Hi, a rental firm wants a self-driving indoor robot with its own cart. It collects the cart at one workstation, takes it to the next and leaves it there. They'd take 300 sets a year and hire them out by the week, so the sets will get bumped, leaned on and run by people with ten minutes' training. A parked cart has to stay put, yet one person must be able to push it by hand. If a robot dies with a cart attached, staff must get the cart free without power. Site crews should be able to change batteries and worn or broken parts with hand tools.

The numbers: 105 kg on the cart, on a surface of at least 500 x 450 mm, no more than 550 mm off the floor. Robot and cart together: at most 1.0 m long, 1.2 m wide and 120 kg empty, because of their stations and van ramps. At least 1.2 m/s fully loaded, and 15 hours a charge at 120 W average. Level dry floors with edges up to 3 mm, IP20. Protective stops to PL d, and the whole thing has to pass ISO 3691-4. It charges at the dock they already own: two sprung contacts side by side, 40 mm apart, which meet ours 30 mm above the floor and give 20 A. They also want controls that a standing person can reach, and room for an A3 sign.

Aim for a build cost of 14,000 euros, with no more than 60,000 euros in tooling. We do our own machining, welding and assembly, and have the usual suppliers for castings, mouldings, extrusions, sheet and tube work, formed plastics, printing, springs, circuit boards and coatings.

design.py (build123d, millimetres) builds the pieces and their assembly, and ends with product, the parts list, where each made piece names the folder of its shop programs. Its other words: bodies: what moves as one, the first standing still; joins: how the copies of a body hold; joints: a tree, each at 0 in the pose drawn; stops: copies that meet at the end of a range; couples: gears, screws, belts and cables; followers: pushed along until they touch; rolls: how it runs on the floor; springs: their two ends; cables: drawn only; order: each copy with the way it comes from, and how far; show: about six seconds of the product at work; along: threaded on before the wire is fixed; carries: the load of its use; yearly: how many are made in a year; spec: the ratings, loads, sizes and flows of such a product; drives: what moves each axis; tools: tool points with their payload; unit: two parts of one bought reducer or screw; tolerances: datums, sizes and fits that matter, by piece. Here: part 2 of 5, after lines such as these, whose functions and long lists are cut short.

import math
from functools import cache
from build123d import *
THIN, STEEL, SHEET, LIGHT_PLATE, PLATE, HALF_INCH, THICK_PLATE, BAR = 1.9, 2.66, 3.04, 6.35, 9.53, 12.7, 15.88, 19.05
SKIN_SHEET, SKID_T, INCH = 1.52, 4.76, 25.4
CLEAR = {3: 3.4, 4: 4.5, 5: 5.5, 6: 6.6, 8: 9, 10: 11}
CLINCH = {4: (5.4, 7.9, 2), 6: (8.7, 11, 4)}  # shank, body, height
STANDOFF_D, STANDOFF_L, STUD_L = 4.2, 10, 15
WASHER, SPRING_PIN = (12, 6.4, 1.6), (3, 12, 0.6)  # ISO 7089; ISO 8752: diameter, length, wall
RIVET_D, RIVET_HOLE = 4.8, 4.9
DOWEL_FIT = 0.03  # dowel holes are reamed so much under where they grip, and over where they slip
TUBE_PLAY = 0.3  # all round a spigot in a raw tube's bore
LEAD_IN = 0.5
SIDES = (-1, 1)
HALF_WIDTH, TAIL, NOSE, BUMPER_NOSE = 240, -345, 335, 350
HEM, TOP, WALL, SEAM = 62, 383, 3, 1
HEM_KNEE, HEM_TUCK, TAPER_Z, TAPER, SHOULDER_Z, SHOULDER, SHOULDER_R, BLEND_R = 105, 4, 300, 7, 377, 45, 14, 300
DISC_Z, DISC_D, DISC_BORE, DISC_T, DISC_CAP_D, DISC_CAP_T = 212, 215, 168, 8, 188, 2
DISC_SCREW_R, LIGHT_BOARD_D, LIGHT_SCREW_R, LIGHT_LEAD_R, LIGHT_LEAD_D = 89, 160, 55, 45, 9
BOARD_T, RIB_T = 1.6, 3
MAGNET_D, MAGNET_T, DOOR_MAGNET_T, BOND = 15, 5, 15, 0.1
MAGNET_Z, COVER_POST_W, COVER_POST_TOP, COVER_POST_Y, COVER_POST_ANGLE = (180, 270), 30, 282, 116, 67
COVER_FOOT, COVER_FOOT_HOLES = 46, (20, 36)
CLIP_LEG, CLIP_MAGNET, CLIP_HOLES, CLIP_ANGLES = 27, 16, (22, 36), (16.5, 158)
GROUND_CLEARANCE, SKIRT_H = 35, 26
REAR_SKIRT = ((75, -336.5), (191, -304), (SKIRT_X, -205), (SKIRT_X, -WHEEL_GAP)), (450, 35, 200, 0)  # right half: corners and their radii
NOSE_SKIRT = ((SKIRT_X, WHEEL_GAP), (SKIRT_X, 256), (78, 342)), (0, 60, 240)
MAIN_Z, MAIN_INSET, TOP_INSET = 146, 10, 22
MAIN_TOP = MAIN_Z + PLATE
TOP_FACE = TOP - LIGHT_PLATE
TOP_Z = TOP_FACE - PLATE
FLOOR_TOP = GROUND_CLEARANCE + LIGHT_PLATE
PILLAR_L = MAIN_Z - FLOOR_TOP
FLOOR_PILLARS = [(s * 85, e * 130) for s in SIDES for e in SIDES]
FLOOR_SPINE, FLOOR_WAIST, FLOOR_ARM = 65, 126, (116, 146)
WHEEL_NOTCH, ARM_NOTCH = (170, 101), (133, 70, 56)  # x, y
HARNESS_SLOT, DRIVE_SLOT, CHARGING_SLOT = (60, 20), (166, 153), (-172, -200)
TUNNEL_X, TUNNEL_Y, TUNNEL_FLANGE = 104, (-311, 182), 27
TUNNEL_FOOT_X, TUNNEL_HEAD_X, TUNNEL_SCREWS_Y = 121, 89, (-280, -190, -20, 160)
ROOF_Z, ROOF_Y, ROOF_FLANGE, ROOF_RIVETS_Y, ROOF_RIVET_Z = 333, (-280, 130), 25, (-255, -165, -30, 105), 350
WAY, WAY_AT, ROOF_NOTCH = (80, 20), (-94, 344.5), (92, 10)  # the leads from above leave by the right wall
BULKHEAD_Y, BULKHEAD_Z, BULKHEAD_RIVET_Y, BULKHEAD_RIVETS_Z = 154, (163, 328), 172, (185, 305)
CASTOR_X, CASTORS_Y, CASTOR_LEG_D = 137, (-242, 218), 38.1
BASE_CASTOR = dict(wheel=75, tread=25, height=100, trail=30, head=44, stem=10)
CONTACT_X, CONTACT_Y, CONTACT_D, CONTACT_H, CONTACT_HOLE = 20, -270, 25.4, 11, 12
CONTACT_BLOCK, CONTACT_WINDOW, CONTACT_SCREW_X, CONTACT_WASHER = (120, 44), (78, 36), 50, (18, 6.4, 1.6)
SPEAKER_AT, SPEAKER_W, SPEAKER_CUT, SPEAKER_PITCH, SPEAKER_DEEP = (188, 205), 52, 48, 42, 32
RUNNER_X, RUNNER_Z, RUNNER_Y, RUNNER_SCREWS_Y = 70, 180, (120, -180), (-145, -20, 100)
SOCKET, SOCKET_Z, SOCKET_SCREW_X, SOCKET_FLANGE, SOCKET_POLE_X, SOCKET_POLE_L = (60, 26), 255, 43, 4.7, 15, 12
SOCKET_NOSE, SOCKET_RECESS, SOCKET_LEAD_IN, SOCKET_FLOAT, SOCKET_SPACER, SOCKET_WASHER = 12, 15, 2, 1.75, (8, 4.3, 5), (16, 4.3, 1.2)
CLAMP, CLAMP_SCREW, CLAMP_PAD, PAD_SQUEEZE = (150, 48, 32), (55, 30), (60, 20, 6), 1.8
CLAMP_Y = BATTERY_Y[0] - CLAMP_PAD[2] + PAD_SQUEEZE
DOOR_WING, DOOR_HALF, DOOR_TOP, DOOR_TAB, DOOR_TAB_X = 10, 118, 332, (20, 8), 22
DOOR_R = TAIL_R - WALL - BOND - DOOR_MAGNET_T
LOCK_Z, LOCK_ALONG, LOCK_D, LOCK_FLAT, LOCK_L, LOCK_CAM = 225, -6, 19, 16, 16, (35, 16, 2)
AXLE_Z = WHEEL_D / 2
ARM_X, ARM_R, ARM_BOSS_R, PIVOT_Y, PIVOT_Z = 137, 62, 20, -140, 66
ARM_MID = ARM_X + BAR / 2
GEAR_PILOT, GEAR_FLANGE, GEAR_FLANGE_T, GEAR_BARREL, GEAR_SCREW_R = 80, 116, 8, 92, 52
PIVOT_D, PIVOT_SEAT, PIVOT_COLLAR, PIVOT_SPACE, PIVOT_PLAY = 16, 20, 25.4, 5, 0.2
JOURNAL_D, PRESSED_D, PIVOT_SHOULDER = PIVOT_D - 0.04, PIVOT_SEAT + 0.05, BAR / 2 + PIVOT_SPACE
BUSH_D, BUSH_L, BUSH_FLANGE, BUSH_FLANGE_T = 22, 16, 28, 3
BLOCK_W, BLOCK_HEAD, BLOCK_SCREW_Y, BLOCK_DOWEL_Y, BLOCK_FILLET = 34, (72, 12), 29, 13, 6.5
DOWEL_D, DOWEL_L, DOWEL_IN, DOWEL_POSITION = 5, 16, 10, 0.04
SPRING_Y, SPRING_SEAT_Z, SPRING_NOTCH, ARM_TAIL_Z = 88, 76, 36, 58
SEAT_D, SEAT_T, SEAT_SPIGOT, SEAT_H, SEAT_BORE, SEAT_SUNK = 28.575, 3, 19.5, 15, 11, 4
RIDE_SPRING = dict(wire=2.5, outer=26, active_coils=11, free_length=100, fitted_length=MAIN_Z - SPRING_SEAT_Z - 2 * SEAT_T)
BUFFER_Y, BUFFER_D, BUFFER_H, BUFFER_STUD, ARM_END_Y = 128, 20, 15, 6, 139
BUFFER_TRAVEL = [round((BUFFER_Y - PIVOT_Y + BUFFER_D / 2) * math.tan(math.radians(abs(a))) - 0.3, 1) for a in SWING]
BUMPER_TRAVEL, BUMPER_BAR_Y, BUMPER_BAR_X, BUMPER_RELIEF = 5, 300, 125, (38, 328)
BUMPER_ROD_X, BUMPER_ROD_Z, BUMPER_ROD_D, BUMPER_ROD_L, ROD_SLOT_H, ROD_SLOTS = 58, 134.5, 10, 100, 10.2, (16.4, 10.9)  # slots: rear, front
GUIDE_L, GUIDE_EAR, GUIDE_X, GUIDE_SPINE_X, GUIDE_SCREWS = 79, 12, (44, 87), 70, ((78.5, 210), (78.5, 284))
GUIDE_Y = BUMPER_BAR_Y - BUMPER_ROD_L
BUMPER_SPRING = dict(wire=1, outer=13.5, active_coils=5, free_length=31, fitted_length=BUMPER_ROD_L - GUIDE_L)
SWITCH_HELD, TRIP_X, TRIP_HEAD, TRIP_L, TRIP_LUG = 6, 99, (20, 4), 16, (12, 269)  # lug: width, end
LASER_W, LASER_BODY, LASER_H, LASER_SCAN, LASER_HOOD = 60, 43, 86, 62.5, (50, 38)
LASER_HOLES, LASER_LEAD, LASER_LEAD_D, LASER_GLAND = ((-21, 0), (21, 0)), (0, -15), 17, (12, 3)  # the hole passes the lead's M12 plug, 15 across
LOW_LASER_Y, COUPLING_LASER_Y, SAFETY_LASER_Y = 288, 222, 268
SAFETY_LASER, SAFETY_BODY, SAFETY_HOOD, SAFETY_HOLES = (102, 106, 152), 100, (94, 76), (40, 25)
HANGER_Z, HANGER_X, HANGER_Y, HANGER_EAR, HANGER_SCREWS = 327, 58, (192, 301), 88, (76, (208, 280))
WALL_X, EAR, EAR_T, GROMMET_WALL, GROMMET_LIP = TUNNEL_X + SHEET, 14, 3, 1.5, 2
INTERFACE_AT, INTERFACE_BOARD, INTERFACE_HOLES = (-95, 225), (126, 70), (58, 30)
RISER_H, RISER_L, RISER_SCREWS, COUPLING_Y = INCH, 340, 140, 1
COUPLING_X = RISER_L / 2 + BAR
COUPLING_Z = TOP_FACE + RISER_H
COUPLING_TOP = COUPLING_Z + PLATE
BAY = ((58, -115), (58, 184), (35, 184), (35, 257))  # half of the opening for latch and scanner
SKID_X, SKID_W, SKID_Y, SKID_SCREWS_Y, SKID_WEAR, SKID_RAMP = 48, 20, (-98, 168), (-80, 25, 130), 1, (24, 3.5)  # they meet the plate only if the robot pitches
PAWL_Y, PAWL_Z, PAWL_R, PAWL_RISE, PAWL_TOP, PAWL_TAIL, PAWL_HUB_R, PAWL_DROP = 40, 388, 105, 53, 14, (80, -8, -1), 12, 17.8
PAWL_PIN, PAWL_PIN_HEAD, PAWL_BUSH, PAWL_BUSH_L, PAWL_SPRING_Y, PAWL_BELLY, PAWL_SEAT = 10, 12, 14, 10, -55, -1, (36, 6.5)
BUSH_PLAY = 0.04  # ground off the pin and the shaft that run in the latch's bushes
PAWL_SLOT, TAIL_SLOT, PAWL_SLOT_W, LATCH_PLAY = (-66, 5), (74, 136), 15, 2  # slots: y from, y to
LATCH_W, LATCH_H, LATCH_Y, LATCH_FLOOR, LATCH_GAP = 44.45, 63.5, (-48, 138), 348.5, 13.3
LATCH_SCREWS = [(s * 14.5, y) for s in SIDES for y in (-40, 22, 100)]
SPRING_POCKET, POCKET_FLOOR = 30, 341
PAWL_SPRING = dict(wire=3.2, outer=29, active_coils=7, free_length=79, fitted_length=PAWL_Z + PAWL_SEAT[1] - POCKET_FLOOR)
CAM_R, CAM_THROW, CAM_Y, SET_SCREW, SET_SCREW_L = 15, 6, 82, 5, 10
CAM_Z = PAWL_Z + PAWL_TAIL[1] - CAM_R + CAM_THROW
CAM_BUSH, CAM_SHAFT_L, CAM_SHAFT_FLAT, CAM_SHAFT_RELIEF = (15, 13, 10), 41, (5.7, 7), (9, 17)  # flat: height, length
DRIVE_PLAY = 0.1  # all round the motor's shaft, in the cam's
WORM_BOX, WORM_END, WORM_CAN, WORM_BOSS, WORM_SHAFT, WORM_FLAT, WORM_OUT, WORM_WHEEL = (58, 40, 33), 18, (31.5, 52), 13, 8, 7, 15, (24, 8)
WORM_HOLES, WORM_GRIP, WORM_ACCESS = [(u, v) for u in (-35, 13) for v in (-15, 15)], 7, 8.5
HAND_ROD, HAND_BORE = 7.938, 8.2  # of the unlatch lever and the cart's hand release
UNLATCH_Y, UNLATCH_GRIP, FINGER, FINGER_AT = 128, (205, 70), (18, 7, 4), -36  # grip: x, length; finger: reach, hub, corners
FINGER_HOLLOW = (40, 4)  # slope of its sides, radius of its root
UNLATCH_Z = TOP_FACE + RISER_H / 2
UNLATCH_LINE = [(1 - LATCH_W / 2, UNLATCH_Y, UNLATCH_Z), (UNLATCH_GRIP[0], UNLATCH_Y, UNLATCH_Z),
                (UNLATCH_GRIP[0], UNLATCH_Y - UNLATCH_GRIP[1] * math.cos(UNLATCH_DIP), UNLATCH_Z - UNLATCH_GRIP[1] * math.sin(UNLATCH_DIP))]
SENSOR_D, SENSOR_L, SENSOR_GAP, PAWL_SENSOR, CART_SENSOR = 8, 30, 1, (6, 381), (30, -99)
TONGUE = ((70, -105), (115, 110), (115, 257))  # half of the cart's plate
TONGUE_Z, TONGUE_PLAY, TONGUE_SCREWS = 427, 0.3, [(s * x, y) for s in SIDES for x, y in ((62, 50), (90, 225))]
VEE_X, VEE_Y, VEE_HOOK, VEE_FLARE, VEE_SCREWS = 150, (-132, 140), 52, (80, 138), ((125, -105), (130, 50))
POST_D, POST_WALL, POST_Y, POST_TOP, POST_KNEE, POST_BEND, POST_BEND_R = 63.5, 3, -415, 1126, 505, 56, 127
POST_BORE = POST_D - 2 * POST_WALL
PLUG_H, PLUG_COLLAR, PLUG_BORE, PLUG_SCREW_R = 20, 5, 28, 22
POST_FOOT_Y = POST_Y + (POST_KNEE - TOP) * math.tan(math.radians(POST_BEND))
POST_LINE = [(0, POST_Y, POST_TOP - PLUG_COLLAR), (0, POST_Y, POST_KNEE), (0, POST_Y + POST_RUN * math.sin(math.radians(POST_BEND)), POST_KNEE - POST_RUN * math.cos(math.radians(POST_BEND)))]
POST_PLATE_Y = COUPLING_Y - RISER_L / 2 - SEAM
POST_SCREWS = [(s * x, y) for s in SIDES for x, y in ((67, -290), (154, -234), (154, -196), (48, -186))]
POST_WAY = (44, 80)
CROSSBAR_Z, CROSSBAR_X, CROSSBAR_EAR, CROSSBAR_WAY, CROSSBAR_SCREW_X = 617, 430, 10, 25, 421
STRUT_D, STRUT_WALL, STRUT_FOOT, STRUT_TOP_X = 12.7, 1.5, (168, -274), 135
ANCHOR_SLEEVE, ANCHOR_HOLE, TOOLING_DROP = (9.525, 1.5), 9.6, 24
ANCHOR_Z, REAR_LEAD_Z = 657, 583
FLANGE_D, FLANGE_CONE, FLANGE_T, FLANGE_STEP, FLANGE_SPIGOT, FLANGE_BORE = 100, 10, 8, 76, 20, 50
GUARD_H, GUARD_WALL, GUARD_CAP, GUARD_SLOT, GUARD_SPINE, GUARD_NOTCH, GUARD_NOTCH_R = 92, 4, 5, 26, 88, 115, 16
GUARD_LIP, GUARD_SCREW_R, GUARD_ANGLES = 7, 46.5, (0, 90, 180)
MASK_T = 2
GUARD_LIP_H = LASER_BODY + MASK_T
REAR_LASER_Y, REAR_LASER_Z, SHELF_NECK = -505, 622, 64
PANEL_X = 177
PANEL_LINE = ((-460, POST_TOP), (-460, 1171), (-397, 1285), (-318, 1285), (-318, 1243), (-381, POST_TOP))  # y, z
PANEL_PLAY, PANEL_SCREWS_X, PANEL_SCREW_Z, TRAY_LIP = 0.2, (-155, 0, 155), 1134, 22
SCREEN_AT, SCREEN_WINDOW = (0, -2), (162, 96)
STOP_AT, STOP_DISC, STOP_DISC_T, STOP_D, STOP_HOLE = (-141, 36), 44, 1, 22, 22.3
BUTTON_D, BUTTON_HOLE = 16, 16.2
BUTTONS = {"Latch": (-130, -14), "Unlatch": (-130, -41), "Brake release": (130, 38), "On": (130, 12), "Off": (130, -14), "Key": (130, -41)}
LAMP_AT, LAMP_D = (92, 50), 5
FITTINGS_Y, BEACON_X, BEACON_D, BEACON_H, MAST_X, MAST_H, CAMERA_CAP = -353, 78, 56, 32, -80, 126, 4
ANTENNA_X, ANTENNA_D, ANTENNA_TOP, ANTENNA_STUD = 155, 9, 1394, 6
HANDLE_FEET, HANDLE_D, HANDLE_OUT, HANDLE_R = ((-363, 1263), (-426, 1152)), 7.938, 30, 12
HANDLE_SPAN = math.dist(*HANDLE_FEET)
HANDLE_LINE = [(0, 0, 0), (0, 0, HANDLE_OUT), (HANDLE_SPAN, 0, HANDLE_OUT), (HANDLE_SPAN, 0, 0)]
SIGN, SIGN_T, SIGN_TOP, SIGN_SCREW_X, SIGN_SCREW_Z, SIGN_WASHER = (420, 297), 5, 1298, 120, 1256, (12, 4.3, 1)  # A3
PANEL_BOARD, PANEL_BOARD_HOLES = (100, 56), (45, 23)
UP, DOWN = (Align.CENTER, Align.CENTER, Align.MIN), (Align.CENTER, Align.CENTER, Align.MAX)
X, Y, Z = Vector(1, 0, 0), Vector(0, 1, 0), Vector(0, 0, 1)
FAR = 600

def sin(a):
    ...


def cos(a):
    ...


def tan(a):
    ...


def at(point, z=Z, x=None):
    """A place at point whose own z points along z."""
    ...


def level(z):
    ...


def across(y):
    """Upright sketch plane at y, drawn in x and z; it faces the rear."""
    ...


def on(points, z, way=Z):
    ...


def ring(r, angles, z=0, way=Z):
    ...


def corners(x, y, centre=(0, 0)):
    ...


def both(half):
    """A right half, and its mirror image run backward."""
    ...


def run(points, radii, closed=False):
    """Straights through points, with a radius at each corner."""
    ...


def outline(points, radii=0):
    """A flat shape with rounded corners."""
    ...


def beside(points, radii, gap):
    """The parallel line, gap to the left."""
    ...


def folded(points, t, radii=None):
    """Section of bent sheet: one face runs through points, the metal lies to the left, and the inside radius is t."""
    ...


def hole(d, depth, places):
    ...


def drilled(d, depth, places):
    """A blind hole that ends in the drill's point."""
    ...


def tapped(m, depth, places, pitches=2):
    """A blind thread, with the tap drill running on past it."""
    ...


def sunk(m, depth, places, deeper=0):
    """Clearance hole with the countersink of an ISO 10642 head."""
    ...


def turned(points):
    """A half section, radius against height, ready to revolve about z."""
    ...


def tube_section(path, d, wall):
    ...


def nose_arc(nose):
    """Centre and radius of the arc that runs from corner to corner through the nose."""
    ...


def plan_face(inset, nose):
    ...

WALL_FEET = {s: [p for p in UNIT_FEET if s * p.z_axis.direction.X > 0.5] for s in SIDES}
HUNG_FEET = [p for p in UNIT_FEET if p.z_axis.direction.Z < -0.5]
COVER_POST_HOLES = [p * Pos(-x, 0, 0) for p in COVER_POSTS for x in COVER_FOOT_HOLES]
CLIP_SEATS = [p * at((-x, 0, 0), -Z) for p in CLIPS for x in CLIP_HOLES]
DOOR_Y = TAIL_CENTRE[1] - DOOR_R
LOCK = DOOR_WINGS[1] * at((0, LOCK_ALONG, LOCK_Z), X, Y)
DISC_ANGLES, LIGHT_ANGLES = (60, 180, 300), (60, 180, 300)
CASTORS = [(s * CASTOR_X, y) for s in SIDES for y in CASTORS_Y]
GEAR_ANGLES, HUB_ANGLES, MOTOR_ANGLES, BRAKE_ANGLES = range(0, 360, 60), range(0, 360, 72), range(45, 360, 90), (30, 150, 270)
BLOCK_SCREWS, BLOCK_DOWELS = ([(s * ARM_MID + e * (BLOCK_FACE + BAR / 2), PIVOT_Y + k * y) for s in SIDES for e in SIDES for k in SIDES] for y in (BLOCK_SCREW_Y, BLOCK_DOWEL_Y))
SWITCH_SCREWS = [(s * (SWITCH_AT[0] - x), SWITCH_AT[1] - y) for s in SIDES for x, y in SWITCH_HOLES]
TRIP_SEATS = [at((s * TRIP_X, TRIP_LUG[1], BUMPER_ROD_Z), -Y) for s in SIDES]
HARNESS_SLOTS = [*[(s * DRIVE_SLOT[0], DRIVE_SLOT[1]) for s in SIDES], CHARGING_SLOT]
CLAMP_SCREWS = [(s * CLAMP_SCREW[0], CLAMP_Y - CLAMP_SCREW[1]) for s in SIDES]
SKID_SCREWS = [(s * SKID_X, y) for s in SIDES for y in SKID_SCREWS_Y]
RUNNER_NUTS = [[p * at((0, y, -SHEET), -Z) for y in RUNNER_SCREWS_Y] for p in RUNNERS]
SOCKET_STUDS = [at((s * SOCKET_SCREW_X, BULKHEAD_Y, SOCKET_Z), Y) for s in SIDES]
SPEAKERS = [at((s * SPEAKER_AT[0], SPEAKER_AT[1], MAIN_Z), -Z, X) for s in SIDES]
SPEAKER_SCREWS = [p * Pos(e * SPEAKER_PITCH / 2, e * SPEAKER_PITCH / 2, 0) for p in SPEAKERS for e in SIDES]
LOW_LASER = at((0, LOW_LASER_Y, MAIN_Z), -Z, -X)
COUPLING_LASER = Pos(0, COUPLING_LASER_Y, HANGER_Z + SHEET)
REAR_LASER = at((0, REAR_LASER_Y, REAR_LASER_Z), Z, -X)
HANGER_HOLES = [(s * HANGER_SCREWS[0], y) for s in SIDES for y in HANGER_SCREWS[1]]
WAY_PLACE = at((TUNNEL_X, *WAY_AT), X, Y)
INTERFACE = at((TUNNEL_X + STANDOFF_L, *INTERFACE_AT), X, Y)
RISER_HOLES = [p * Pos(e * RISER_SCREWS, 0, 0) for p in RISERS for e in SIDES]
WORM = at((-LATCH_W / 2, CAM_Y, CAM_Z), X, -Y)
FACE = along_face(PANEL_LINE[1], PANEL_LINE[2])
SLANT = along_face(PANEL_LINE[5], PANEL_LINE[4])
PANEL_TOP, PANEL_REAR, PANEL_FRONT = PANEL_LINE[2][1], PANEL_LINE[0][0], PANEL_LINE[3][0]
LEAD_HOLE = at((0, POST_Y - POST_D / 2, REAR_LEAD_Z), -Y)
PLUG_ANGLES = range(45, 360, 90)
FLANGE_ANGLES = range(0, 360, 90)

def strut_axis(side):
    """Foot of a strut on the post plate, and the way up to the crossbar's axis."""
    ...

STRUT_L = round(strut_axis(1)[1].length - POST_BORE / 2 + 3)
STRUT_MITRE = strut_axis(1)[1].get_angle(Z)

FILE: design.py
def make_cover_post():
    with BuildPart() as post:
        extrude(Plane.XZ * folded([(-COVER_FOOT, 0), (0, 0), (0, COVER_POST_TOP - MAIN_TOP)], STEEL), COVER_POST_W / 2, both=True)
        hole(CLEAR[5], STEEL, on([(-x, 0) for x in COVER_FOOT_HOLES], STEEL))
    return post.part


def make_cover_clip():
    with BuildPart() as clip:
        extrude(Plane.XZ * folded([(CLIP_LEG * sin(TAPER), -CLIP_LEG * cos(TAPER)), (0, 0), (-COVER_FOOT, 0)], STEEL), COVER_POST_W / 2, both=True)
        hole(CLEAR[5], STEEL, on([(-x, 0) for x in CLIP_HOLES], 0))
    return clip.part


def make_light_ring():
    with BuildPart() as diffuser:
        Cylinder(DISC_D / 2, DISC_T, align=UP)
        Cylinder(DISC_BORE / 2, DISC_T, align=UP, mode=Mode.SUBTRACT)
        hole(3, DISC_T, ring(DISC_SCREW_R, DISC_ANGLES, DISC_T))
    return diffuser.part


def make_light_cap():
    with BuildPart() as cap:
        Cylinder(DISC_CAP_D / 2, DISC_CAP_T, align=UP)
    return cap.part


def make_light_board():
    with BuildPart() as board:
        Cylinder(LIGHT_BOARD_D / 2, BOARD_T, align=UP)
        hole(3.2, BOARD_T, ring(LIGHT_SCREW_R, LIGHT_ANGLES, BOARD_T))
        hole(LIGHT_LEAD_D, BOARD_T, on([(LIGHT_LEAD_R, 0)], BOARD_T))
    return board.part


# ---- Chassis
def make_main_plate():
    (wheel_x, wheel_y), (arm_x, rear, front) = WHEEL_NOTCH, ARM_NOTCH
    with BuildPart() as plate:
        with BuildSketch(level(MAIN_Z)):
            add(plan_face(MAIN_INSET, BUMPER_NOSE))
            add(Pos(0, -BUMPER_TRAVEL) * plan_face(MAIN_INSET, BUMPER_NOSE), mode=Mode.INTERSECT)  # room for the bumper's corners to swing
            for s in SIDES:
                notch = [(FAR, -wheel_y), (wheel_x, -wheel_y), (wheel_x, -rear), (arm_x, -rear), (arm_x, front), (wheel_x, front), (wheel_x, wheel_y), (FAR, wheel_y)]
                add(outline([(s * x, y) for x, y in notch], 5), mode=Mode.SUBTRACT)
            with Locations(*HARNESS_SLOTS):
                SlotOverall(*HARNESS_SLOT, mode=Mode.SUBTRACT)
            with Locations(*[(s * DOOR_TAB_X, DOOR_Y + 3.4) for s in SIDES]):
                RectangleRounded(DOOR_TAB[0] + 1, 7.2, 0.4, mode=Mode.SUBTRACT)
        extrude(amount=PLATE)
        sunk(10, PLATE, on(CASTORS, MAIN_TOP))
        sunk(6, PLATE, on(FLOOR_PILLARS, MAIN_TOP))
        hole(6, PLATE, on([(s * TUNNEL_FOOT_X, y) for s in SIDES for y in TUNNEL_SCREWS_Y] + BLOCK_SCREWS + CLAMP_SCREWS, MAIN_TOP))
        hole(DOWEL_D + DOWEL_FIT, PLATE, on(BLOCK_DOWELS, MAIN_TOP))
        hole(6, PLATE, on([(s * ARM_MID, y) for s in SIDES for y in (SPRING_Y, BUFFER_Y)], MAIN_TOP))
        hole(5, PLATE, COVER_POST_HOLES)
        hole(CLEAR[5], PLATE, on([(s * x, y) for s in SIDES for x, y in GUIDE_SCREWS], MAIN_TOP))
        hole(3, PLATE, on(SWITCH_SCREWS, MAIN_TOP) + SPEAKER_SCREWS)
        hole(SPEAKER_CUT, PLATE, SPEAKERS)
        hole(CLEAR[3], PLATE, [LOW_LASER * Pos(p) for p in LASER_HOLES])
        hole(LASER_LEAD_D, PLATE, [LOW_LASER * Pos(LASER_LEAD)])
    return plate.part


def make_top_plate():
    with BuildPart() as plate:
        with BuildSketch(level(TOP_Z)):
            add(plan_face(TOP_INSET, NOSE))
            add(outline(both(BAY), 8), mode=Mode.SUBTRACT)
            with Locations((0, POST_FOOT_Y + 25)):
                RectangleRounded(POST_WAY[0] + 6, POST_WAY[1] + 25, 15, mode=Mode.SUBTRACT)
        extrude(amount=PLATE)
        sunk(6, PLATE, on([(s * TUNNEL_HEAD_X, y) for s in SIDES for y in TUNNEL_SCREWS_Y], TOP_FACE))
        hole(6, PLATE, on(POST_SCREWS, TOP_FACE) + RISER_HOLES)
        hole(5, PLATE, on(HANGER_HOLES, TOP_FACE) + CLIP_SEATS)
        hole(4, PLATE, HUNG_FEET)
    return plate.part


def skirt_line(*halves):
    """Corners and radii of the right halves, and of their mirror image."""
    points, radii = ([v for half in halves for v in half[k]] for k in (0, 1))
    return both(points), [*radii, *radii[::-1]]


def make_floor_plate():
    points, radii = skirt_line(REAR_SKIRT, NOSE_SKIRT)
    points, radii = beside([points[-1], *points, points[0]], [0, *radii, 0], SHEET)
    near, far = FLOOR_ARM
    with BuildPart() as plate:
        with BuildSketch(level(GROUND_CLEARANCE)):
            add(outline(points[1:-1], radii[1:-1]))
            for s in SIDES:
                add(outline([(s * FLOOR_WAIST, -near), (s * FAR, -near), (s * FAR, near), (s * FLOOR_WAIST, near)], 8), mode=Mode.SUBTRACT)
                for e in SIDES:  # room for a castor to swivel
                    add(outline([(s * FLOOR_SPINE, e * far), (s * FAR, e * far), (s * FAR, e * FAR), (s * FLOOR_SPINE, e * FAR)], 60), mode=Mode.SUBTRACT)
            with Locations((0, CONTACT_Y)):
                RectangleRounded(*CONTACT_WINDOW, 10, mode=Mode.SUBTRACT)
        extrude(amount=LIGHT_PLATE)
        sunk(6, LIGHT_PLATE, on(FLOOR_PILLARS + [(s * CONTACT_SCREW_X, CONTACT_Y) for s in SIDES], GROUND_CLEARANCE, -Z))
        hole(6, LIGHT_PLATE, on([(s * ARM_MID, BUFFER_Y) for s in SIDES], FLOOR_TOP))
    return plate.part


def skirt(points, radii):
    with BuildPart() as strip:
        extrude(level(GROUND_CLEARANCE) * folded(points, SHEET, radii), SKIRT_H)
    return strip.part


def make_rear_skirt():
    n = len(REAR_SKIRT[0])
    return skirt(*[line[n:] + line[:n] for line in skirt_line(REAR_SKIRT)])


def make_nose_skirt():
    return skirt(*skirt_line(NOSE_SKIRT))


def tunnel_wall(side):
    line = [(WALL_X + TUNNEL_FLANGE - SHEET, MAIN_TOP + SHEET), (WALL_X, MAIN_TOP + SHEET), (WALL_X, TOP_Z), (WALL_X - TUNNEL_FLANGE, TOP_Z)]
    with BuildPart() as wall:
        extrude(across(TUNNEL_Y[1]) * folded(line, SHEET), TUNNEL_Y[1] - TUNNEL_Y[0])
        hole(CLEAR[6], SHEET, on([(TUNNEL_FOOT_X, y) for y in TUNNEL_SCREWS_Y], MAIN_TOP + SHEET))
        hole(CLINCH[6][0], SHEET, on([(TUNNEL_HEAD_X, y) for y in TUNNEL_SCREWS_Y], TOP_Z))
        hole(RIVET_HOLE, SHEET, tunnel_rivets(1))
        hole(CLINCH[4][0], SHEET, RUNNER_NUTS[3])
        if side > 0:  # the lock's cam swings up into this slot
            cam = (LOCK * Pos(LOCK_CAM[0] - 12, 0, -LOCK_L - LOCK_CAM[2] / 2)).position
            with Locations((WALL_X, cam.Y, LOCK_Z + LOCK_CAM[1] / 2 + 0.3)):
                Box(3 * SHEET, 5, LOCK_CAM[0] + 8, align=DOWN, mode=Mode.SUBTRACT)
            with BuildSketch(Plane(WAY_PLACE)):
                SlotOverall(*WAY)
            extrude(amount=SHEET, mode=Mode.SUBTRACT)
            hole(STANDOFF_D, SHEET, [INTERFACE * p for p in on(corners(*INTERFACE_HOLES), SHEET - STANDOFF_L)])
        else:
            mirror(about=Plane.YZ, mode=Mode.REPLACE)
        hole(4, SHEET, WALL_FEET[side])
    return wall.part


def tunnel_rivets(side):
    spots = [*[(y, ROOF_RIVET_Z) for y in ROOF_RIVETS_Y], *[(BULKHEAD_RIVET_Y, z) for z in BULKHEAD_RIVETS_Z]]
    return [at((side * WALL_X, y, z), side * X) for y, z in spots]


def make_right_tunnel_wall():
    return tunnel_wall(1)


def make_left_tunnel_wall():
    return tunnel_wall(-1)


def make_tunnel_roof():
    line = [(-TUNNEL_X, ROOF_Z + ROOF_FLANGE), (-TUNNEL_X, ROOF_Z), (TUNNEL_X, ROOF_Z), (TUNNEL_X, ROOF_Z + ROOF_FLANGE)]
    with BuildPart() as roof:
        extrude(across(ROOF_Y[1]) * folded(line, SHEET), ROOF_Y[1] - ROOF_Y[0])
        with Locations((TUNNEL_X, WAY_AT[0], ROOF_Z)):
            Box(2 * ROOF_NOTCH[1], ROOF_NOTCH[0], ROOF_FLANGE, align=UP, mode=Mode.SUBTRACT)
        hole(RIVET_HOLE, 3 * SHEET, tunnel_rivets(-1) + tunnel_rivets(1))
        hole(CLINCH[4][0], SHEET, RUNNER_NUTS[1] + RUNNER_NUTS[2])
    return roof.part


def wear_strip(ends, screws):
    """A strip along y, with a ramp at its second end."""
    (heel, toe), (length, fall) = ends, SKID_RAMP
    with BuildPart() as strip:
        with BuildSketch():
            with Locations((0, (heel + toe) / 2)):
                SlotOverall(abs(toe - heel), SKID_W, rotation=90)
        extrude(amount=SKID_T)
        ramp = outline([(toe - math.copysign(length, toe - heel), SKID_T), (toe, SKID_T - fall), (toe, SKID_T)])
        extrude(Plane.YZ * ramp, SKID_W, both=True, mode=Mode.SUBTRACT)
        sunk(4, SKID_T, on([(0, y) for y in screws], SKID_T), SKID_WEAR)
    return strip.part


def make_battery_runner():
    return wear_strip(RUNNER_Y, RUNNER_SCREWS_Y)


def make_bulkhead():
    line = [(-TUNNEL_X, TUNNEL_Y[1]), (-TUNNEL_X, BULKHEAD_Y), (TUNNEL_X, BULKHEAD_Y), (TUNNEL_X, TUNNEL_Y[1])]
    with BuildPart() as bulkhead:
        extrude(level(BULKHEAD_Z[0]) * folded(line, SHEET), BULKHEAD_Z[1] - BULKHEAD_Z[0])
        with BuildSketch(across(BULKHEAD_Y)):
            with Locations((0, SOCKET_Z)):
                RectangleRounded(*[size + 2 * SOCKET_FLOAT + 1 for size in SOCKET], 3)
        extrude(amount=-SHEET, mode=Mode.SUBTRACT)
        hole(4, SHEET, [p * Pos(0, 0, SHEET) for p in SOCKET_STUDS])
        hole(RIVET_HOLE, 3 * SHEET, tunnel_rivets(-1) + tunnel_rivets(1))
    return bulkhead.part


def make_battery_door():
    knee = DOOR_R * tan(DOOR_WING / 2)
    tip = (DOOR_HALF, DOOR_Y + (DOOR_HALF - knee) * tan(DOOR_WING))
    with BuildPart() as door:
        extrude(level(MAIN_TOP) * folded([(-tip[0], tip[1]), (-knee, DOOR_Y), (knee, DOOR_Y), tip], SKIN_SHEET), DOOR_TOP - MAIN_TOP)
        with Locations(*[(s * DOOR_TAB_X, DOOR_Y + SKIN_SHEET / 2, MAIN_TOP) for s in SIDES]):
            Box(DOOR_TAB[0], SKIN_SHEET, DOOR_TAB[1], align=DOWN)
        with BuildSketch(Plane(LOCK)):
            Circle(LOCK_D / 2 + 0.1)
            Rectangle(2 * LOCK_D, LOCK_FLAT + 0.2, mode=Mode.INTERSECT)
        extrude(amount=-SKIN_SHEET, mode=Mode.SUBTRACT)
    return door.part


def make_battery_clamp():
    """Screwed down behind the battery, it holds it against its stops."""
    width, foot, height = CLAMP
    with BuildPart() as clamp:
        extrude(Plane.YZ * folded([(CLAMP_Y - foot, MAIN_TOP), (CLAMP_Y, MAIN_TOP), (CLAMP_Y, MAIN_TOP + height)], STEEL), width / 2, both=True)
        hole(CLEAR[6], STEEL, on(CLAMP_SCREWS, MAIN_TOP + STEEL))
    return clamp.part


def make_clamp_pad():
    with BuildPart() as pad:
        Box(*CLAMP_PAD, align=UP)
    return pad.part


def make_castor_leg():
    with BuildPart() as leg:
        Cylinder(CASTOR_LEG_D / 2, MAIN_Z - BASE_CASTOR["height"], align=UP)
        chamfer(leg.edges().filter_by(GeomType.CIRCLE), LEAD_IN)
        Hole(BASE_CASTOR["stem"] / 2)
    return leg.part


def make_pillar():
    with BuildPart() as pillar:
        Cylinder(BAR / 2, PILLAR_L, align=UP)
        chamfer(pillar.edges().filter_by(GeomType.CIRCLE), LEAD_IN)
        tapped(6, 14, [Pos(0, 0, PILLAR_L), at((0, 0, 0), -Z)])
    return pillar.part


def make_contact_block():
    with BuildPart() as block:
        with BuildSketch():
            RectangleRounded(*CONTACT_BLOCK, 6)
        extrude(amount=THICK_PLATE)
        hole(CONTACT_HOLE, THICK_PLATE, on([(s * CONTACT_X, 0) for s in SIDES], THICK_PLATE))
        hole(6, THICK_PLATE, on([(s * CONTACT_SCREW_X, 0) for s in SIDES], THICK_PLATE))
    return block.part


def make_charging_contact():
    with BuildPart() as contact:
        Cylinder(CONTACT_D / 2, CONTACT_H, align=DOWN)
        chamfer(contact.edges().sort_by(Axis.Z)[0], 3)  # rides up on the dock's springs
        Cylinder(CONTACT_HOLE / 2 - 0.05, THICK_PLATE, align=UP)  # the terminal is clamped on brass, not through the block
        tapped(6, 12, [Pos(0, 0, THICK_PLATE)])
    return contact.part


# ---- Suspension
def make_swing_arm():
    """Drawn in y and z about the wheel's axle."""
    hook_low, hook_high = FLOOR_TOP + BUFFER_H + BUFFER_TRAVEL[0] - AXLE_Z, MAIN_Z - BUFFER_H - BUFFER_TRAVEL[1] - AXLE_Z
    seat, belly, notch = SPRING_SEAT_Z - AXLE_Z, ARM_TAIL_Z - AXLE_Z, SPRING_Y + SPRING_NOTCH / 2
    tail = [(0, belly), (notch - 2, belly), (BUFFER_Y - BUFFER_D / 2 - 2, hook_low), (ARM_END_Y, hook_low), (ARM_END_Y, hook_high), (notch, hook_high), (notch, seat), (0, seat)]
    pivot = Vector(PIVOT_Y, PIVOT_Z - AXLE_Z)
    lean = math.degrees(math.acos((ARM_R - ARM_BOSS_R) / pivot.length))
    over, under = (pivot.normalized().rotate(Axis.Z, e * lean) for e in SIDES)
    with BuildPart() as arm:
        with BuildSketch(Plane.YZ) as side:
            Circle(ARM_R)
            with Locations(pivot):
                Circle(ARM_BOSS_R)
            add(outline([over * ARM_R, pivot + over * ARM_BOSS_R, pivot + under * ARM_BOSS_R, under * ARM_R]))
            add(outline(tail, [0, 6, 6, 1, 1, 3, 4, 0]))
            fillet(side.vertices().filter_by(lambda v: ARM_R / 2 < v.X < ARM_R - 1 and abs(math.hypot(v.X, v.Y) - ARM_R) < 0.01), 7)
        extrude(amount=BAR / 2, both=True)
        face = at((BAR / 2, 0, 0), X, Z)
        hole(GEAR_PILOT, BAR, [face])  # H7
        hole(6, BAR, [face * p for p in ring(GEAR_SCREW_R, GEAR_ANGLES)])
        hole(PIVOT_SEAT, BAR, [at((BAR / 2, pivot.X, pivot.Y), X)])
        hole(6, seat - belly, [Pos(0, SPRING_Y, seat)])
        chamfer(arm.edges().filter_by(GeomType.CIRCLE).filter_by(lambda e: e.is_closed and e.radius > 8), LEAD_IN)
    return arm.part


def make_pivot_block():
    """Two dowels set it square to the main plate, and it is screwed up from below."""
    rise, neck, head = MAIN_Z - PIVOT_Z, BLOCK_W / 2, BLOCK_HEAD[0] / 2
    seat = rise - BLOCK_HEAD[1]
    with BuildPart() as block:
        extrude(outline(both([(neck, -neck), (neck, seat), (head, seat), (head, rise)]), [15, BLOCK_FILLET, 0, 0, 0, 0, BLOCK_FILLET, 15]), -BAR)
        hole(BUSH_D, BAR, [Pos()])  # H7
        chamfer(block.edges().filter_by(GeomType.CIRCLE).filter_by(lambda e: e.is_closed).sort_by(Axis.Z)[-1], LEAD_IN)
        hole(CLEAR[6], BLOCK_HEAD[1], [at((s * BLOCK_SCREW_Y, rise, -BAR / 2), Y) for s in SIDES])
        drilled(DOWEL_D - DOWEL_FIT, DOWEL_IN + 2, [at((s * BLOCK_DOWEL_Y, rise, -BAR / 2), Y) for s in SIDES])
    return block.part


def make_pivot_shaft(stock=0):
    """About the middle of the arm, into which it is pressed up to its collar. stock: what is left on the fits for grinding."""
    journal, seat, collar, shoulder = JOURNAL_D / 2 + stock, PRESSED_D / 2 + stock, PIVOT_COLLAR / 2, PIVOT_SHOULDER
    end = shoulder + BUSH_L + 1
    with BuildPart() as shaft:
        revolve(turned([(0, -end), (journal - 0.8, -end), (journal, 0.8 - end), (journal, -shoulder), (seat - 0.5, -shoulder), (seat, 1 - shoulder), (seat, BAR / 2),
                        (collar, BAR / 2), (collar, shoulder), (journal, shoulder), (journal, end - 0.8), (journal - 0.8, end), (0, end)]), Axis.Z)
    return shaft.part


def make_spring_seat():
    with BuildPart() as seat:
        revolve(turned([(CLEAR[6] / 2, 0), (SEAT_D / 2, 0), (SEAT_D / 2, SEAT_T), (SEAT_SPIGOT / 2, SEAT_T), (SEAT_SPIGOT / 2, SEAT_H - 4), (SEAT_SPIGOT / 2 - 1.5, SEAT_H), (CLEAR[6] / 2, SEAT_H)]), Axis.Z)
        hole(SEAT_BORE, SEAT_SUNK, [Pos(0, 0, SEAT_H)])
    return seat.part


def coil(spring):
    with BuildPart() as tube:
        Cylinder(spring["outer"] / 2, spring["fitted_length"], align=UP)
        Hole(spring["outer"] / 2 - spring["wire"])
    return tube.part


def make_ride_spring():
    return coil(RIDE_SPRING)


# ---- Bumper
def make_bumper_bar():
    centre, r = nose_arc(BUMPER_NOSE)
    with BuildPart() as bar:
        with BuildSketch(level(BUMPER_ROD_Z - THICK_PLATE / 2)):
            with Locations(centre):
                Circle(r - WALL - BOND)
            with Locations((0, BUMPER_BAR_Y)):
                Rectangle(2 * BUMPER_BAR_X, FAR, align=(Align.CENTER, Align.MIN), mode=Mode.INTERSECT)
                RectangleRounded(2 * BUMPER_RELIEF[0], 2 * (BUMPER_RELIEF[1] - BUMPER_BAR_Y), 8, mode=Mode.SUBTRACT)
            with Locations(*[(s * TRIP_X, TRIP_LUG[1]) for s in SIDES]):
                RectangleRounded(TRIP_LUG[0], BUMPER_BAR_Y - TRIP_LUG[1] + 2, 1, align=(Align.CENTER, Align.MIN))
        extrude(amount=THICK_PLATE)
        tapped(8, 16, [at((s * BUMPER_ROD_X, BUMPER_BAR_Y, BUMPER_ROD_Z), -Y) for s in SIDES])
        tapped(5, 13, TRIP_SEATS)
    return bar.part


def rod_slots(side):
    """Wider than the rod, so that a knock on one corner can swing the bumper off that side's switches."""
    return [across(y) * Pos(side * BUMPER_ROD_X, BUMPER_ROD_Z) * SlotOverall(w, ROD_SLOT_H).face() for y, w in zip((GUIDE_Y, GUIDE_Y + GUIDE_L - GUIDE_EAR), ROD_SLOTS)]

def make_right_bumper_guide():
    """Its two ears lie further apart than any push on the cover is from the rod, so the bumper cannot cock."""
    (inner, outer), stop, front, slots = GUIDE_X, BUMPER_BAR_Y - BUMPER_TRAVEL, GUIDE_Y + GUIDE_L, rod_slots(1)
    shape = [(inner, GUIDE_Y), (outer, GUIDE_Y), (outer, stop), (GUIDE_SPINE_X, stop), (GUIDE_SPINE_X, front), (inner, front), (inner, front - GUIDE_EAR),
             (GUIDE_SPINE_X, front - GUIDE_EAR), (GUIDE_SPINE_X, GUIDE_Y + GUIDE_EAR), (inner, GUIDE_Y + GUIDE_EAR)]
    with BuildPart() as guide:
        extrude(level(MAIN_Z) * outline(shape, [1, 1, 1, 1, 4, 1, 1, 4, 4, 1]), -INCH)
        hole(5, INCH, on(GUIDE_SCREWS, MAIN_Z))
        for slot in slots:
            extrude(slot, -GUIDE_EAR, mode=Mode.SUBTRACT)
    return guide.part


def make_left_bumper_guide():
    return mirror(make_right_bumper_guide(), Plane.YZ)


def make_bumper_spring():
    return coil(BUMPER_SPRING)


def make_laser_hanger():
    half = [(HANGER_X, HANGER_Z), (HANGER_X, TOP_Z - SHEET), (HANGER_EAR, TOP_Z - SHEET)]
    with BuildPart() as hanger:
        extrude(across(HANGER_Y[1]) * folded([*[(-x, z) for x, z in half[::-1]], *half], SHEET), HANGER_Y[1] - HANGER_Y[0])
        hole(CLEAR[5], SHEET, on(HANGER_HOLES, TOP_Z) + on(corners(*SAFETY_HOLES, (0, SAFETY_LASER_Y)), HANGER_Z + SHEET))
        sunk(3, SHEET, on([(x, COUPLING_LASER_Y + y) for x, y in LASER_HOLES], HANGER_Z, -Z))
        hole(LASER_LEAD_D, SHEET, [COUPLING_LASER * Pos(LASER_LEAD)])
    return hanger.part


# ---- Controller
def circuit_board(size, holes):
    with BuildPart() as board:
        with BuildSketch():
            RectangleRounded(*size, 3)
        extrude(amount=BOARD_T)
        hole(3.2, BOARD_T, on(corners(*holes), BOARD_T))
    return board.part


def make_interface_board():
    return circuit_board(INTERFACE_BOARD, INTERFACE_HOLES)


# ---- Coupling
def make_riser():
    with BuildPart() as riser:
        Box(RISER_L, BAR, RISER_H, align=UP)
        hole(CLEAR[6], RISER_H, on([(e * RISER_SCREWS, 0) for e in SIDES], RISER_H))
    return riser.part


def make_right_riser():
    with BuildPart() as riser:
        add(make_riser())
        hole(HAND_BORE, BAR, [at((UNLATCH_Y - COUPLING_Y, BAR / 2, UNLATCH_Z - TOP_FACE), Y)])
    return riser.part


def make_coupling_plate():
    with BuildPart() as plate:
        with BuildSketch(level(COUPLING_Z)):
            with Locations((0, COUPLING_Y)):
                RectangleRounded(2 * COUPLING_X, RISER_L, 2)
            for rear, front in (PAWL_SLOT, TAIL_SLOT):
                with Locations((0, rear)):
                    RectangleRounded(PAWL_SLOT_W, front - rear, 1, align=(Align.CENTER, Align.MIN), mode=Mode.SUBTRACT)
        extrude(amount=PLATE)
        hole(CLEAR[6], PLATE, [Pos(0, 0, RISER_H + PLATE) * p for p in RISER_HOLES])
        sunk(5, PLATE, on(LATCH_SCREWS, COUPLING_TOP))
        hole(6, PLATE, on([(s * x, y) for s in SIDES for x, y in VEE_SCREWS], COUPLING_TOP))
        hole(4, PLATE, on(SKID_SCREWS, COUPLING_TOP))
        hole(SENSOR_D, PLATE, on([CART_SENSOR], COUPLING_TOP))  # M8 x 1
    return plate.part


def make_skid():
    return wear_strip(SKID_Y, SKID_SCREWS_Y)


def make_right_vee_guide():
    (x0, y0), (x1, y1), _ = TONGUE
    slope = (x1 - x0) / (y1 - y0)
    flank = [(x0 + TONGUE_PLAY + (y - y0) * slope, y) for y in (y0 - TONGUE_PLAY, VEE_FLARE[0])]
    points = [(VEE_HOOK, VEE_Y[0]), (VEE_X, VEE_Y[0]), (VEE_X, VEE_Y[1]), (VEE_FLARE[1], VEE_Y[1]), flank[1], flank[0], (VEE_HOOK, flank[0][1])]
    with BuildPart() as guide:
        extrude(level(COUPLING_TOP) * outline(points, [3, 6, 4, 4, 40, 4, 3]), INCH)
        sunk(6, INCH, on(VEE_SCREWS, COUPLING_TOP + INCH))
    return guide.part


def make_left_vee_guide():
    return mirror(make_right_vee_guide(), Plane.YZ)


def make_latch_body():
    """It carries pawl, cam, motor and unlatch lever. One reamed bore takes both of the cam's bushes, and the left bush also centres the motor's boss."""
    with BuildPart() as body:
        with Locations((0, LATCH_Y[0], COUPLING_Z)):
            Box(LATCH_W, LATCH_Y[1] - LATCH_Y[0], LATCH_H, align=(Align.CENTER, Align.MIN, Align.MAX))
        with Locations((0, 0, LATCH_FLOOR)):
            Box(LATCH_GAP, FAR, FAR, align=UP, mode=Mode.SUBTRACT)
        hole(SPRING_POCKET, COUPLING_Z - POCKET_FLOOR, [Pos(0, PAWL_Y + PAWL_SPRING_Y, COUPLING_Z)])
        hole(CLEAR[6], LATCH_H, [Pos(0, CAM_Y, LATCH_FLOOR)])  # for the cam's set screw
        tapped(5, 13, on(LATCH_SCREWS, COUPLING_Z))
        for d, *place in ((PAWL_PIN, PAWL_Y, PAWL_Z), (CAM_BUSH[0], CAM_Y, CAM_Z), (HAND_BORE, UNLATCH_Y, UNLATCH_Z)):  # the first two H7
            hole(d, LATCH_W, [at((LATCH_W / 2, *place), X)])
        for d, depth in ((CLEAR[4], LATCH_W), (WORM_ACCESS, LATCH_W - WORM_GRIP)):
            hole(d, depth, [WORM * p for p in on(WORM_HOLES, LATCH_W)])
        hole(SENSOR_D, LATCH_W / 2, [at((LATCH_W / 2, *PAWL_SENSOR), X)])  # M8 x 1
    return body.part


def make_pawl():
    """Drawn in y and z about its pivot. The face that holds the cart is an arc about the pivot, so no pull can open it. Cam or finger lifts its tail."""
    stop, (tail, under, over) = COUPLING_Z - PAWL_Z, PAWL_TAIL
    tip = -math.sqrt(PAWL_R**2 - PAWL_RISE**2)
    slot_end, (front, rear), seat = PAWL_SLOT[1] - PAWL_Y, [PAWL_SPRING_Y - e * PAWL_SEAT[0] / 2 for e in SIDES], PAWL_SEAT[1]
    back = [(tip, PAWL_RISE), (tip + PAWL_TOP, PAWL_RISE), (slot_end - 8, 22), (slot_end - 4, stop), (slot_end + 14, stop), (0, PAWL_HUB_R + 1), (2 * PAWL_HUB_R, 3), (tail, over), (tail, under),
            (2 * PAWL_HUB_R, under), (0, -PAWL_HUB_R - 1), (slot_end + 5, PAWL_BELLY), (front, PAWL_BELLY), (front, seat), (rear, seat), (rear, PAWL_BELLY),
            (-math.sqrt(PAWL_R**2 - PAWL_BELLY**2), PAWL_BELLY)]
    with BuildPart() as pawl:
        with BuildSketch(Plane.YZ):
            with BuildLine():
                add(run(back, [0, 3, 6, 4, 10, 10, 20, 3, 3, 10, 20, 10, 0, 3, 3, 0, 0]))
                RadiusArc(back[-1], back[0], PAWL_R)
            make_face()
        extrude(amount=HALF_INCH / 2, both=True)
        hole(PAWL_BUSH, HALF_INCH, [at((HALF_INCH / 2, 0, 0), X)])  # H7
    return pawl.part


def make_pawl_pin(stock=0):
    """Its head is pressed into the latch body's right cheek. stock: what is left for grinding."""
    shank, head, step = (PAWL_PIN - BUSH_PLAY) / 2 + stock, (PAWL_PIN + DOWEL_FIT) / 2 + stock, LATCH_W - PAWL_PIN_HEAD
    with BuildPart() as pin:
        revolve(turned([(0, 0), (shank - LEAD_IN, 0), (shank, LEAD_IN), (shank, step - 2 * LEAD_IN), (head, step), (head, LATCH_W), (0, LATCH_W)]), Axis.Z)
    return pin.part


def drive_bore():
    """It fits the D of the motor's shaft loosely, and so takes only torque from it."""
    r, flat = WORM_SHAFT / 2 + DRIVE_PLAY, WORM_FLAT - WORM_SHAFT / 2 + DRIVE_PLAY
    half = math.sqrt(r**2 - flat**2)
    return Face(Wire([Edge.make_line((half, flat), (-half, flat)), Edge.make_three_point_arc((-half, flat), (0, -r), (half, flat))]))


def make_cam_shaft(stock=0):
    """Its end at z = 0 lies flush with the latch body's right cheek. stock: what is left for grinding."""
    height, length = CAM_SHAFT_FLAT
    with BuildPart() as shaft:
        Cylinder((CAM_BUSH[1] - BUSH_PLAY) / 2 + stock, CAM_SHAFT_L, align=DOWN)
        chamfer(shaft.edges().filter_by(GeomType.CIRCLE).sort_by(Axis.Z)[0], LEAD_IN)
        extrude(drive_bore(), CAM_SHAFT_L, dir=-Z, mode=Mode.SUBTRACT)
        hole(*CAM_SHAFT_RELIEF, [Pos(0, 0, 0)])  # shortens the broach's cut
        with Locations((0, height, -LATCH_W / 2)):
            Box(CAM_BUSH[1], height, length, align=(Align.CENTER, Align.MIN, Align.CENTER), mode=Mode.SUBTRACT)  # for the set screw
    return shaft.part


def make_pawl_spring():
    return coil(PAWL_SPRING)


def make_latch_cam():
    """An eccentric about z. Its rim and the pawl's tail get lithium grease with MoS2, NLGI 2, at assembly and at each service."""
    with BuildPart() as cam:
        with Locations((0, CAM_THROW, 0)):
            Cylinder(CAM_R, HALF_INCH)
        hole(CAM_BUSH[1], HALF_INCH, [Pos(0, 0, HALF_INCH / 2)])  # H7
        hole(SET_SCREW, CAM_R + CAM_THROW, [at((0, CAM_R + CAM_THROW, 0), Y)])
    return cam.part


def hand_rod(line, pins_at):
    path = Wire(run(line, HANDLE_R))
    with BuildPart() as rod:
        sweep(tube_section(path, HAND_ROD, 0), path)
        hole(SPRING_PIN[0], HAND_ROD, on(pins_at, line[0][2] + HAND_ROD / 2))
    return rod.part


def make_unlatch_rod():
    """Its handle lies beside the right riser. Thrown over to the front, it lowers the pawl without power."""
    return hand_rod(UNLATCH_LINE, [(0, UNLATCH_Y)])


def make_unlatch_finger():
    """Drawn in y and z about the rod. Its leading flank is hollow, so its corner lifts the pawl's tail from beneath.
    Past that corner, the tail rests on its flat end and keeps the handle down on the top plate."""
    (reach, hub, corner), (slope, root) = FINGER, FINGER_HOLLOW
    start, end = hub * tan(slope / 2), reach - corner - corner * tan(slope / 2)
    hollow = [(start, -hub), ((start + end) / 2, (end - start) / 2 * tan(slope) - hub), (end, -hub)]
    shape = outline([(-hub, -hub), *hollow, (reach, -hub), (reach, hub), (-hub, hub)], [hub, hub, root, corner, corner, corner, hub])
    with BuildPart() as finger:
        extrude(Plane.YZ * Rot(0, 0, FINGER_AT) * shape, HALF_INCH / 2, both=True)
        hole(HAND_BORE - 0.1, HALF_INCH, [at((HALF_INCH / 2, 0, 0), X)])
        hole(SPRING_PIN[0], 2 * reach, [Pos(0, 0, reach)])
    return finger.part


# ---- Post and crossbar, one weldment
def make_post():
    path = Wire(run(POST_LINE, POST_BEND_R))
    with BuildPart() as post:
        sweep(tube_section(path, POST_D, POST_WALL), path)
        split(bisect_by=level(TOP))
        hole(CROSSBAR_WAY, POST_D, [at((POST_D / 2, POST_Y, CROSSBAR_Z), X)])
        hole(CLEAR[6], POST_D, [at((POST_D / 2, POST_Y, CROSSBAR_Z - TOOLING_DROP), X)])  # tooling hole for milling the foot, under the crossbar
        hole(ANCHOR_HOLE, POST_D, [at((POST_D / 2, POST_Y, ANCHOR_Z), X)])
        hole(LASER_LEAD_D, POST_D / 4, [LEAD_HOLE])
    return post.part


def make_post_plate():
    with BuildPart() as plate:
        with BuildSketch(level(TOP_FACE)):
            add(plan_face(TOP_INSET, NOSE))
            with Locations((0, POST_PLATE_Y)):
                Rectangle(FAR, FAR, align=(Align.CENTER, Align.MAX), mode=Mode.INTERSECT)
            with Locations((0, POST_FOOT_Y + 3)):
                SlotOverall(POST_WAY[1], POST_WAY[0], rotation=90, mode=Mode.SUBTRACT)
        extrude(amount=LIGHT_PLATE)
        sunk(6, LIGHT_PLATE, on(POST_SCREWS, TOP))
    return plate.part


def flange_screws(side):
    return [at(Vector(side * CROSSBAR_SCREW_X, POST_Y, CROSSBAR_Z) + Vector(0, cos(a), sin(a)) * POST_D / 2, (0, cos(a), sin(a))) for a in FLANGE_ANGLES]


def crossbar_arm(side):
    foot, way = strut_axis(side)
    with BuildPart() as arm:
        with BuildSketch(Plane(at((side * CROSSBAR_EAR, POST_Y, CROSSBAR_Z), side * X))):
            Circle(POST_D / 2)
            Circle(POST_BORE / 2, mode=Mode.SUBTRACT)
        extrude(amount=CROSSBAR_X - CROSSBAR_EAR)
        hole(POST_D, 2 * POST_D, [Pos(0, POST_Y, CROSSBAR_Z + POST_D)])  # coped to the post
        hole(STRUT_D + 0.2, POST_D / 4, [at(foot + way - way.normalized() * (POST_D / 2 + 3), -way)])
        hole(CLEAR[3], POST_D / 4, flange_screws(side))
    return arm.part


def make_right_crossbar_arm():
    return crossbar_arm(1)


def make_left_crossbar_arm():
    return crossbar_arm(-1)


def make_strut():
    with BuildPart() as strut:
        with BuildSketch(level(-STRUT_D)):
            Circle(STRUT_D / 2)
            Circle(STRUT_D / 2 - STRUT_WALL, mode=Mode.SUBTRACT)
        extrude(amount=STRUT_L + STRUT_D)
        split(bisect_by=Plane((0, 0, 0), z_dir=(-sin(STRUT_MITRE), 0, cos(STRUT_MITRE))))
    return strut.part


def make_anchor_sleeve():
    d, wall = ANCHOR_SLEEVE
    with BuildPart() as sleeve:
        Cylinder(d / 2, POST_D)
        Hole(d / 2 - wall)
    return sleeve.part


def make_laser_shelf():
    with BuildPart() as shelf:
        with BuildSketch(level(REAR_LASER_Z)):
            with Locations((0, REAR_LASER_Y)):
                Circle(FLANGE_D / 2)
                Rectangle(SHELF_NECK, POST_Y - POST_D / 2 - REAR_LASER_Y, align=(Align.CENTER, Align.MIN))
        extrude(amount=-LIGHT_PLATE)
        hole(CLEAR[3], LIGHT_PLATE, [REAR_LASER * p for p in on(LASER_HOLES, 0) + ring(GUARD_SCREW_R, GUARD_ANGLES)])
        hole(LASER_LEAD_D, LIGHT_PLATE, [REAR_LASER * Pos(LASER_LEAD)])
    return shelf.part


def make_tube_plug():
    with BuildPart() as plug:
        Cylinder(POST_BORE / 2 - TUBE_PLAY, PLUG_H, align=DOWN)
        chamfer(plug.edges().filter_by(GeomType.CIRCLE).sort_by(Axis.Z)[0], 1)
        Cylinder(POST_D / 2, PLUG_COLLAR, align=DOWN)  # seats on the tube's end; the weld is dressed flush
        Hole(PLUG_BORE / 2)
        hole(5, PLUG_H, ring(PLUG_SCREW_R, PLUG_ANGLES))
    return plug.part


def make_laser_flange():
    """The laser stands on z = 0; the spigot goes into the crossbar."""
    seat, spigot = -FLANGE_T - FLANGE_CONE, POST_BORE / 2 - TUBE_PLAY
    end = seat - FLANGE_SPIGOT
    with BuildPart() as flange:
        revolve(turned([(0, 0), (FLANGE_D / 2, 0), (FLANGE_D / 2, LEAD_IN - FLANGE_T), (FLANGE_D / 2 - LEAD_IN, -FLANGE_T), (FLANGE_STEP / 2, -FLANGE_T), (POST_D / 2 + 1, seat),
                        (spigot, seat), (spigot, end + 1), (spigot - 1, end), (FLANGE_BORE / 2, end), (FLANGE_BORE / 2, -FLANGE_T), (0, -FLANGE_T)]), Axis.Z)
        hole(CLEAR[3], FLANGE_T, on(LASER_HOLES, 0) + ring(GUARD_SCREW_R, GUARD_ANGLES))
        hole(LASER_LEAD_D, FLANGE_T, [Pos(LASER_LEAD)])
        hole(3, 6, [at((spigot * cos(a), spigot * sin(a), seat - CROSSBAR_X + CROSSBAR_SCREW_X), (cos(a), sin(a), 0)) for a in FLANGE_ANGLES])
    return flange.part


def guard_slot():
    spine, far, half = -FLANGE_D / 2 * cos(GUARD_SPINE / 2), FLANGE_D / 2 + 12, GUARD_SLOT / 2
    return Plane.YZ * Pos(0, LASER_SCAN) * outline([(spine, -half), (far, -half), (far, half), (spine, half)], [half, 0, 0, half])


def guard_notch():
    far = FLANGE_D / 2 + 12
    points = [(y * tan(GUARD_NOTCH / 2), y) for y in (GUARD_NOTCH_R, far * cos(GUARD_NOTCH / 2))]
    return level(LASER_SCAN) * outline(both([*points, (points[1][0] - 20, far)]), [10, 0, 0, 0, 0, 10])


def make_laser_guard():
    """A cup with a cap on a spine; the scan leaves through the slot between them."""
    r, roof = FLANGE_D / 2, GUARD_H - GUARD_CAP
    with BuildPart() as guard:
        revolve(turned([(r - GUARD_LIP, 0), (r, 0), (r, GUARD_H), (0, GUARD_H), (0, roof), (r - GUARD_WALL, roof), (r - GUARD_WALL, GUARD_LIP_H), (r - GUARD_LIP, GUARD_LIP_H)]), Axis.Z)
        fillet(guard.edges().filter_by(GeomType.CIRCLE).sort_by(Axis.Z)[-1], 3)
        extrude(guard_slot(), FLANGE_D, both=True, mode=Mode.SUBTRACT)
        extrude(guard_notch(), GUARD_H, mode=Mode.SUBTRACT)
        tapped(3, 11, ring(GUARD_SCREW_R, GUARD_ANGLES, 0, -Z))
    return guard.part


def make_laser_mask():
    with BuildPart() as mask:
        Cylinder(FLANGE_D / 2 - GUARD_LIP - 0.5, MASK_T, align=UP)
        Hole(LASER_HOOD[0] / 2 + 0.5)
    return mask.part


# ---- Operator panel
def on_face(points, depth=0):
    return [FACE * p for p in on(points, -depth)]


def make_panel_shell():
    with BuildPart() as shell:
        extrude(Plane.YZ * folded(PANEL_LINE[4::-1], THIN), PANEL_X - SHEET, both=True)
        with BuildSketch(Plane(FACE)):
            with Locations(SCREEN_AT):
                RectangleRounded(*SCREEN_WINDOW, 1)
        extrude(amount=-THIN, mode=Mode.SUBTRACT)
        hole(STOP_HOLE, THIN, on_face([STOP_AT]))  # 22 mm pilot device
        hole(BUTTON_HOLE, THIN, on_face(BUTTONS.values()))
        hole(LAMP_D + 0.1, THIN, on_face([LAMP_AT]))
        hole(STOP_HOLE, THIN, on([(BEACON_X, FITTINGS_Y)], PANEL_TOP))
        hole(CLEAR[6], THIN, on([(s * ANTENNA_X, FITTINGS_Y) for s in SIDES], PANEL_TOP))
        hole(PLUG_BORE, THIN, on([(MAST_X, FITTINGS_Y)], PANEL_TOP))
        hole(CLEAR[5], THIN, [Pos(MAST_X, FITTINGS_Y) * p for p in ring(PLUG_SCREW_R, PLUG_ANGLES, PANEL_TOP)])
        hole(CLEAR[3], THIN, [at((x, PANEL_REAR, PANEL_SCREW_Z), -Y) for x in PANEL_SCREWS_X])
        hole(CLEAR[4], THIN, [at((s * SIGN_SCREW_X, PANEL_FRONT, SIGN_SCREW_Z), Y) for s in SIDES])
    return shell.part


def make_panel_cheek():
    with BuildPart() as cheek:
        extrude(Plane.YZ * outline(PANEL_LINE, 2 * THIN), SHEET / 2, both=True)
        hole(CLEAR[4], SHEET, [at((SHEET / 2, y, z), X) for y, z in HANDLE_FEET])
    return cheek.part


def make_panel_tray():
    rear, front = PANEL_REAR + THIN + PANEL_PLAY, PANEL_FRONT - THIN - PANEL_PLAY
    (foot, _), (head, height) = PANEL_LINE[5], PANEL_LINE[4]
    knee = POST_TOP + (height - POST_TOP) * (front - foot) / (head - foot)
    line = [(rear, POST_TOP + TRAY_LIP), (rear, POST_TOP), (foot, POST_TOP), (front, knee), (front, height + TRAY_LIP)]
    with BuildPart() as tray:
        extrude(Plane.YZ * folded(line, SHEET), PANEL_X - SHEET - 2 * PANEL_PLAY, both=True)
        hole(PLUG_BORE, SHEET, on([(0, POST_Y)], POST_TOP + SHEET))
        hole(CLEAR[5], SHEET, [Pos(0, POST_Y) * p for p in ring(PLUG_SCREW_R, PLUG_ANGLES, POST_TOP + SHEET)])
        hole(STANDOFF_D, SHEET, [SLANT * p for p in on(corners(*PANEL_BOARD_HOLES), SHEET)])
        hole(3, SHEET, [at((x, rear, PANEL_SCREW_Z), -Y) for x in PANEL_SCREWS_X])
        hole(CLINCH[4][0], SHEET, [at((s * SIGN_SCREW_X, front, SIGN_SCREW_Z), Y) for s in SIDES])
    return tray.part


def make_panel_handle():
    path = Wire(run(HANDLE_LINE, HANDLE_R))
    with BuildPart() as handle:
        sweep(tube_section(path, HANDLE_D, 0), path)
        tapped(4, 9, on([(0, 0), (HANDLE_SPAN, 0)], 0, -Z))
    return handle.part


def make_camera_mast():
    with BuildPart() as mast:
        with Locations((0, 0, PLUG_COLLAR)):
            Cylinder(POST_D / 2, MAST_H - PLUG_COLLAR, align=UP)
        Hole(POST_BORE / 2)
    return mast.part


def make_sign_board():
    with BuildPart() as sign:
        with BuildSketch(across(PANEL_FRONT)):
            with Locations((0, SIGN_TOP)):
                RectangleRounded(*SIGN, 2, align=(Align.CENTER, Align.MAX))
        extrude(amount=-SIGN_T)
        hole(CLEAR[4] + 1, SIGN_T, [at((s * SIGN_SCREW_X, PANEL_FRONT, SIGN_SCREW_Z), -Y) for s in SIDES])
    return sign.part


def make_stop_disc():
    with BuildPart() as disc:
        Cylinder(STOP_DISC / 2, STOP_DISC_T, align=UP)
        Hole(STOP_HOLE / 2)
    return disc.part
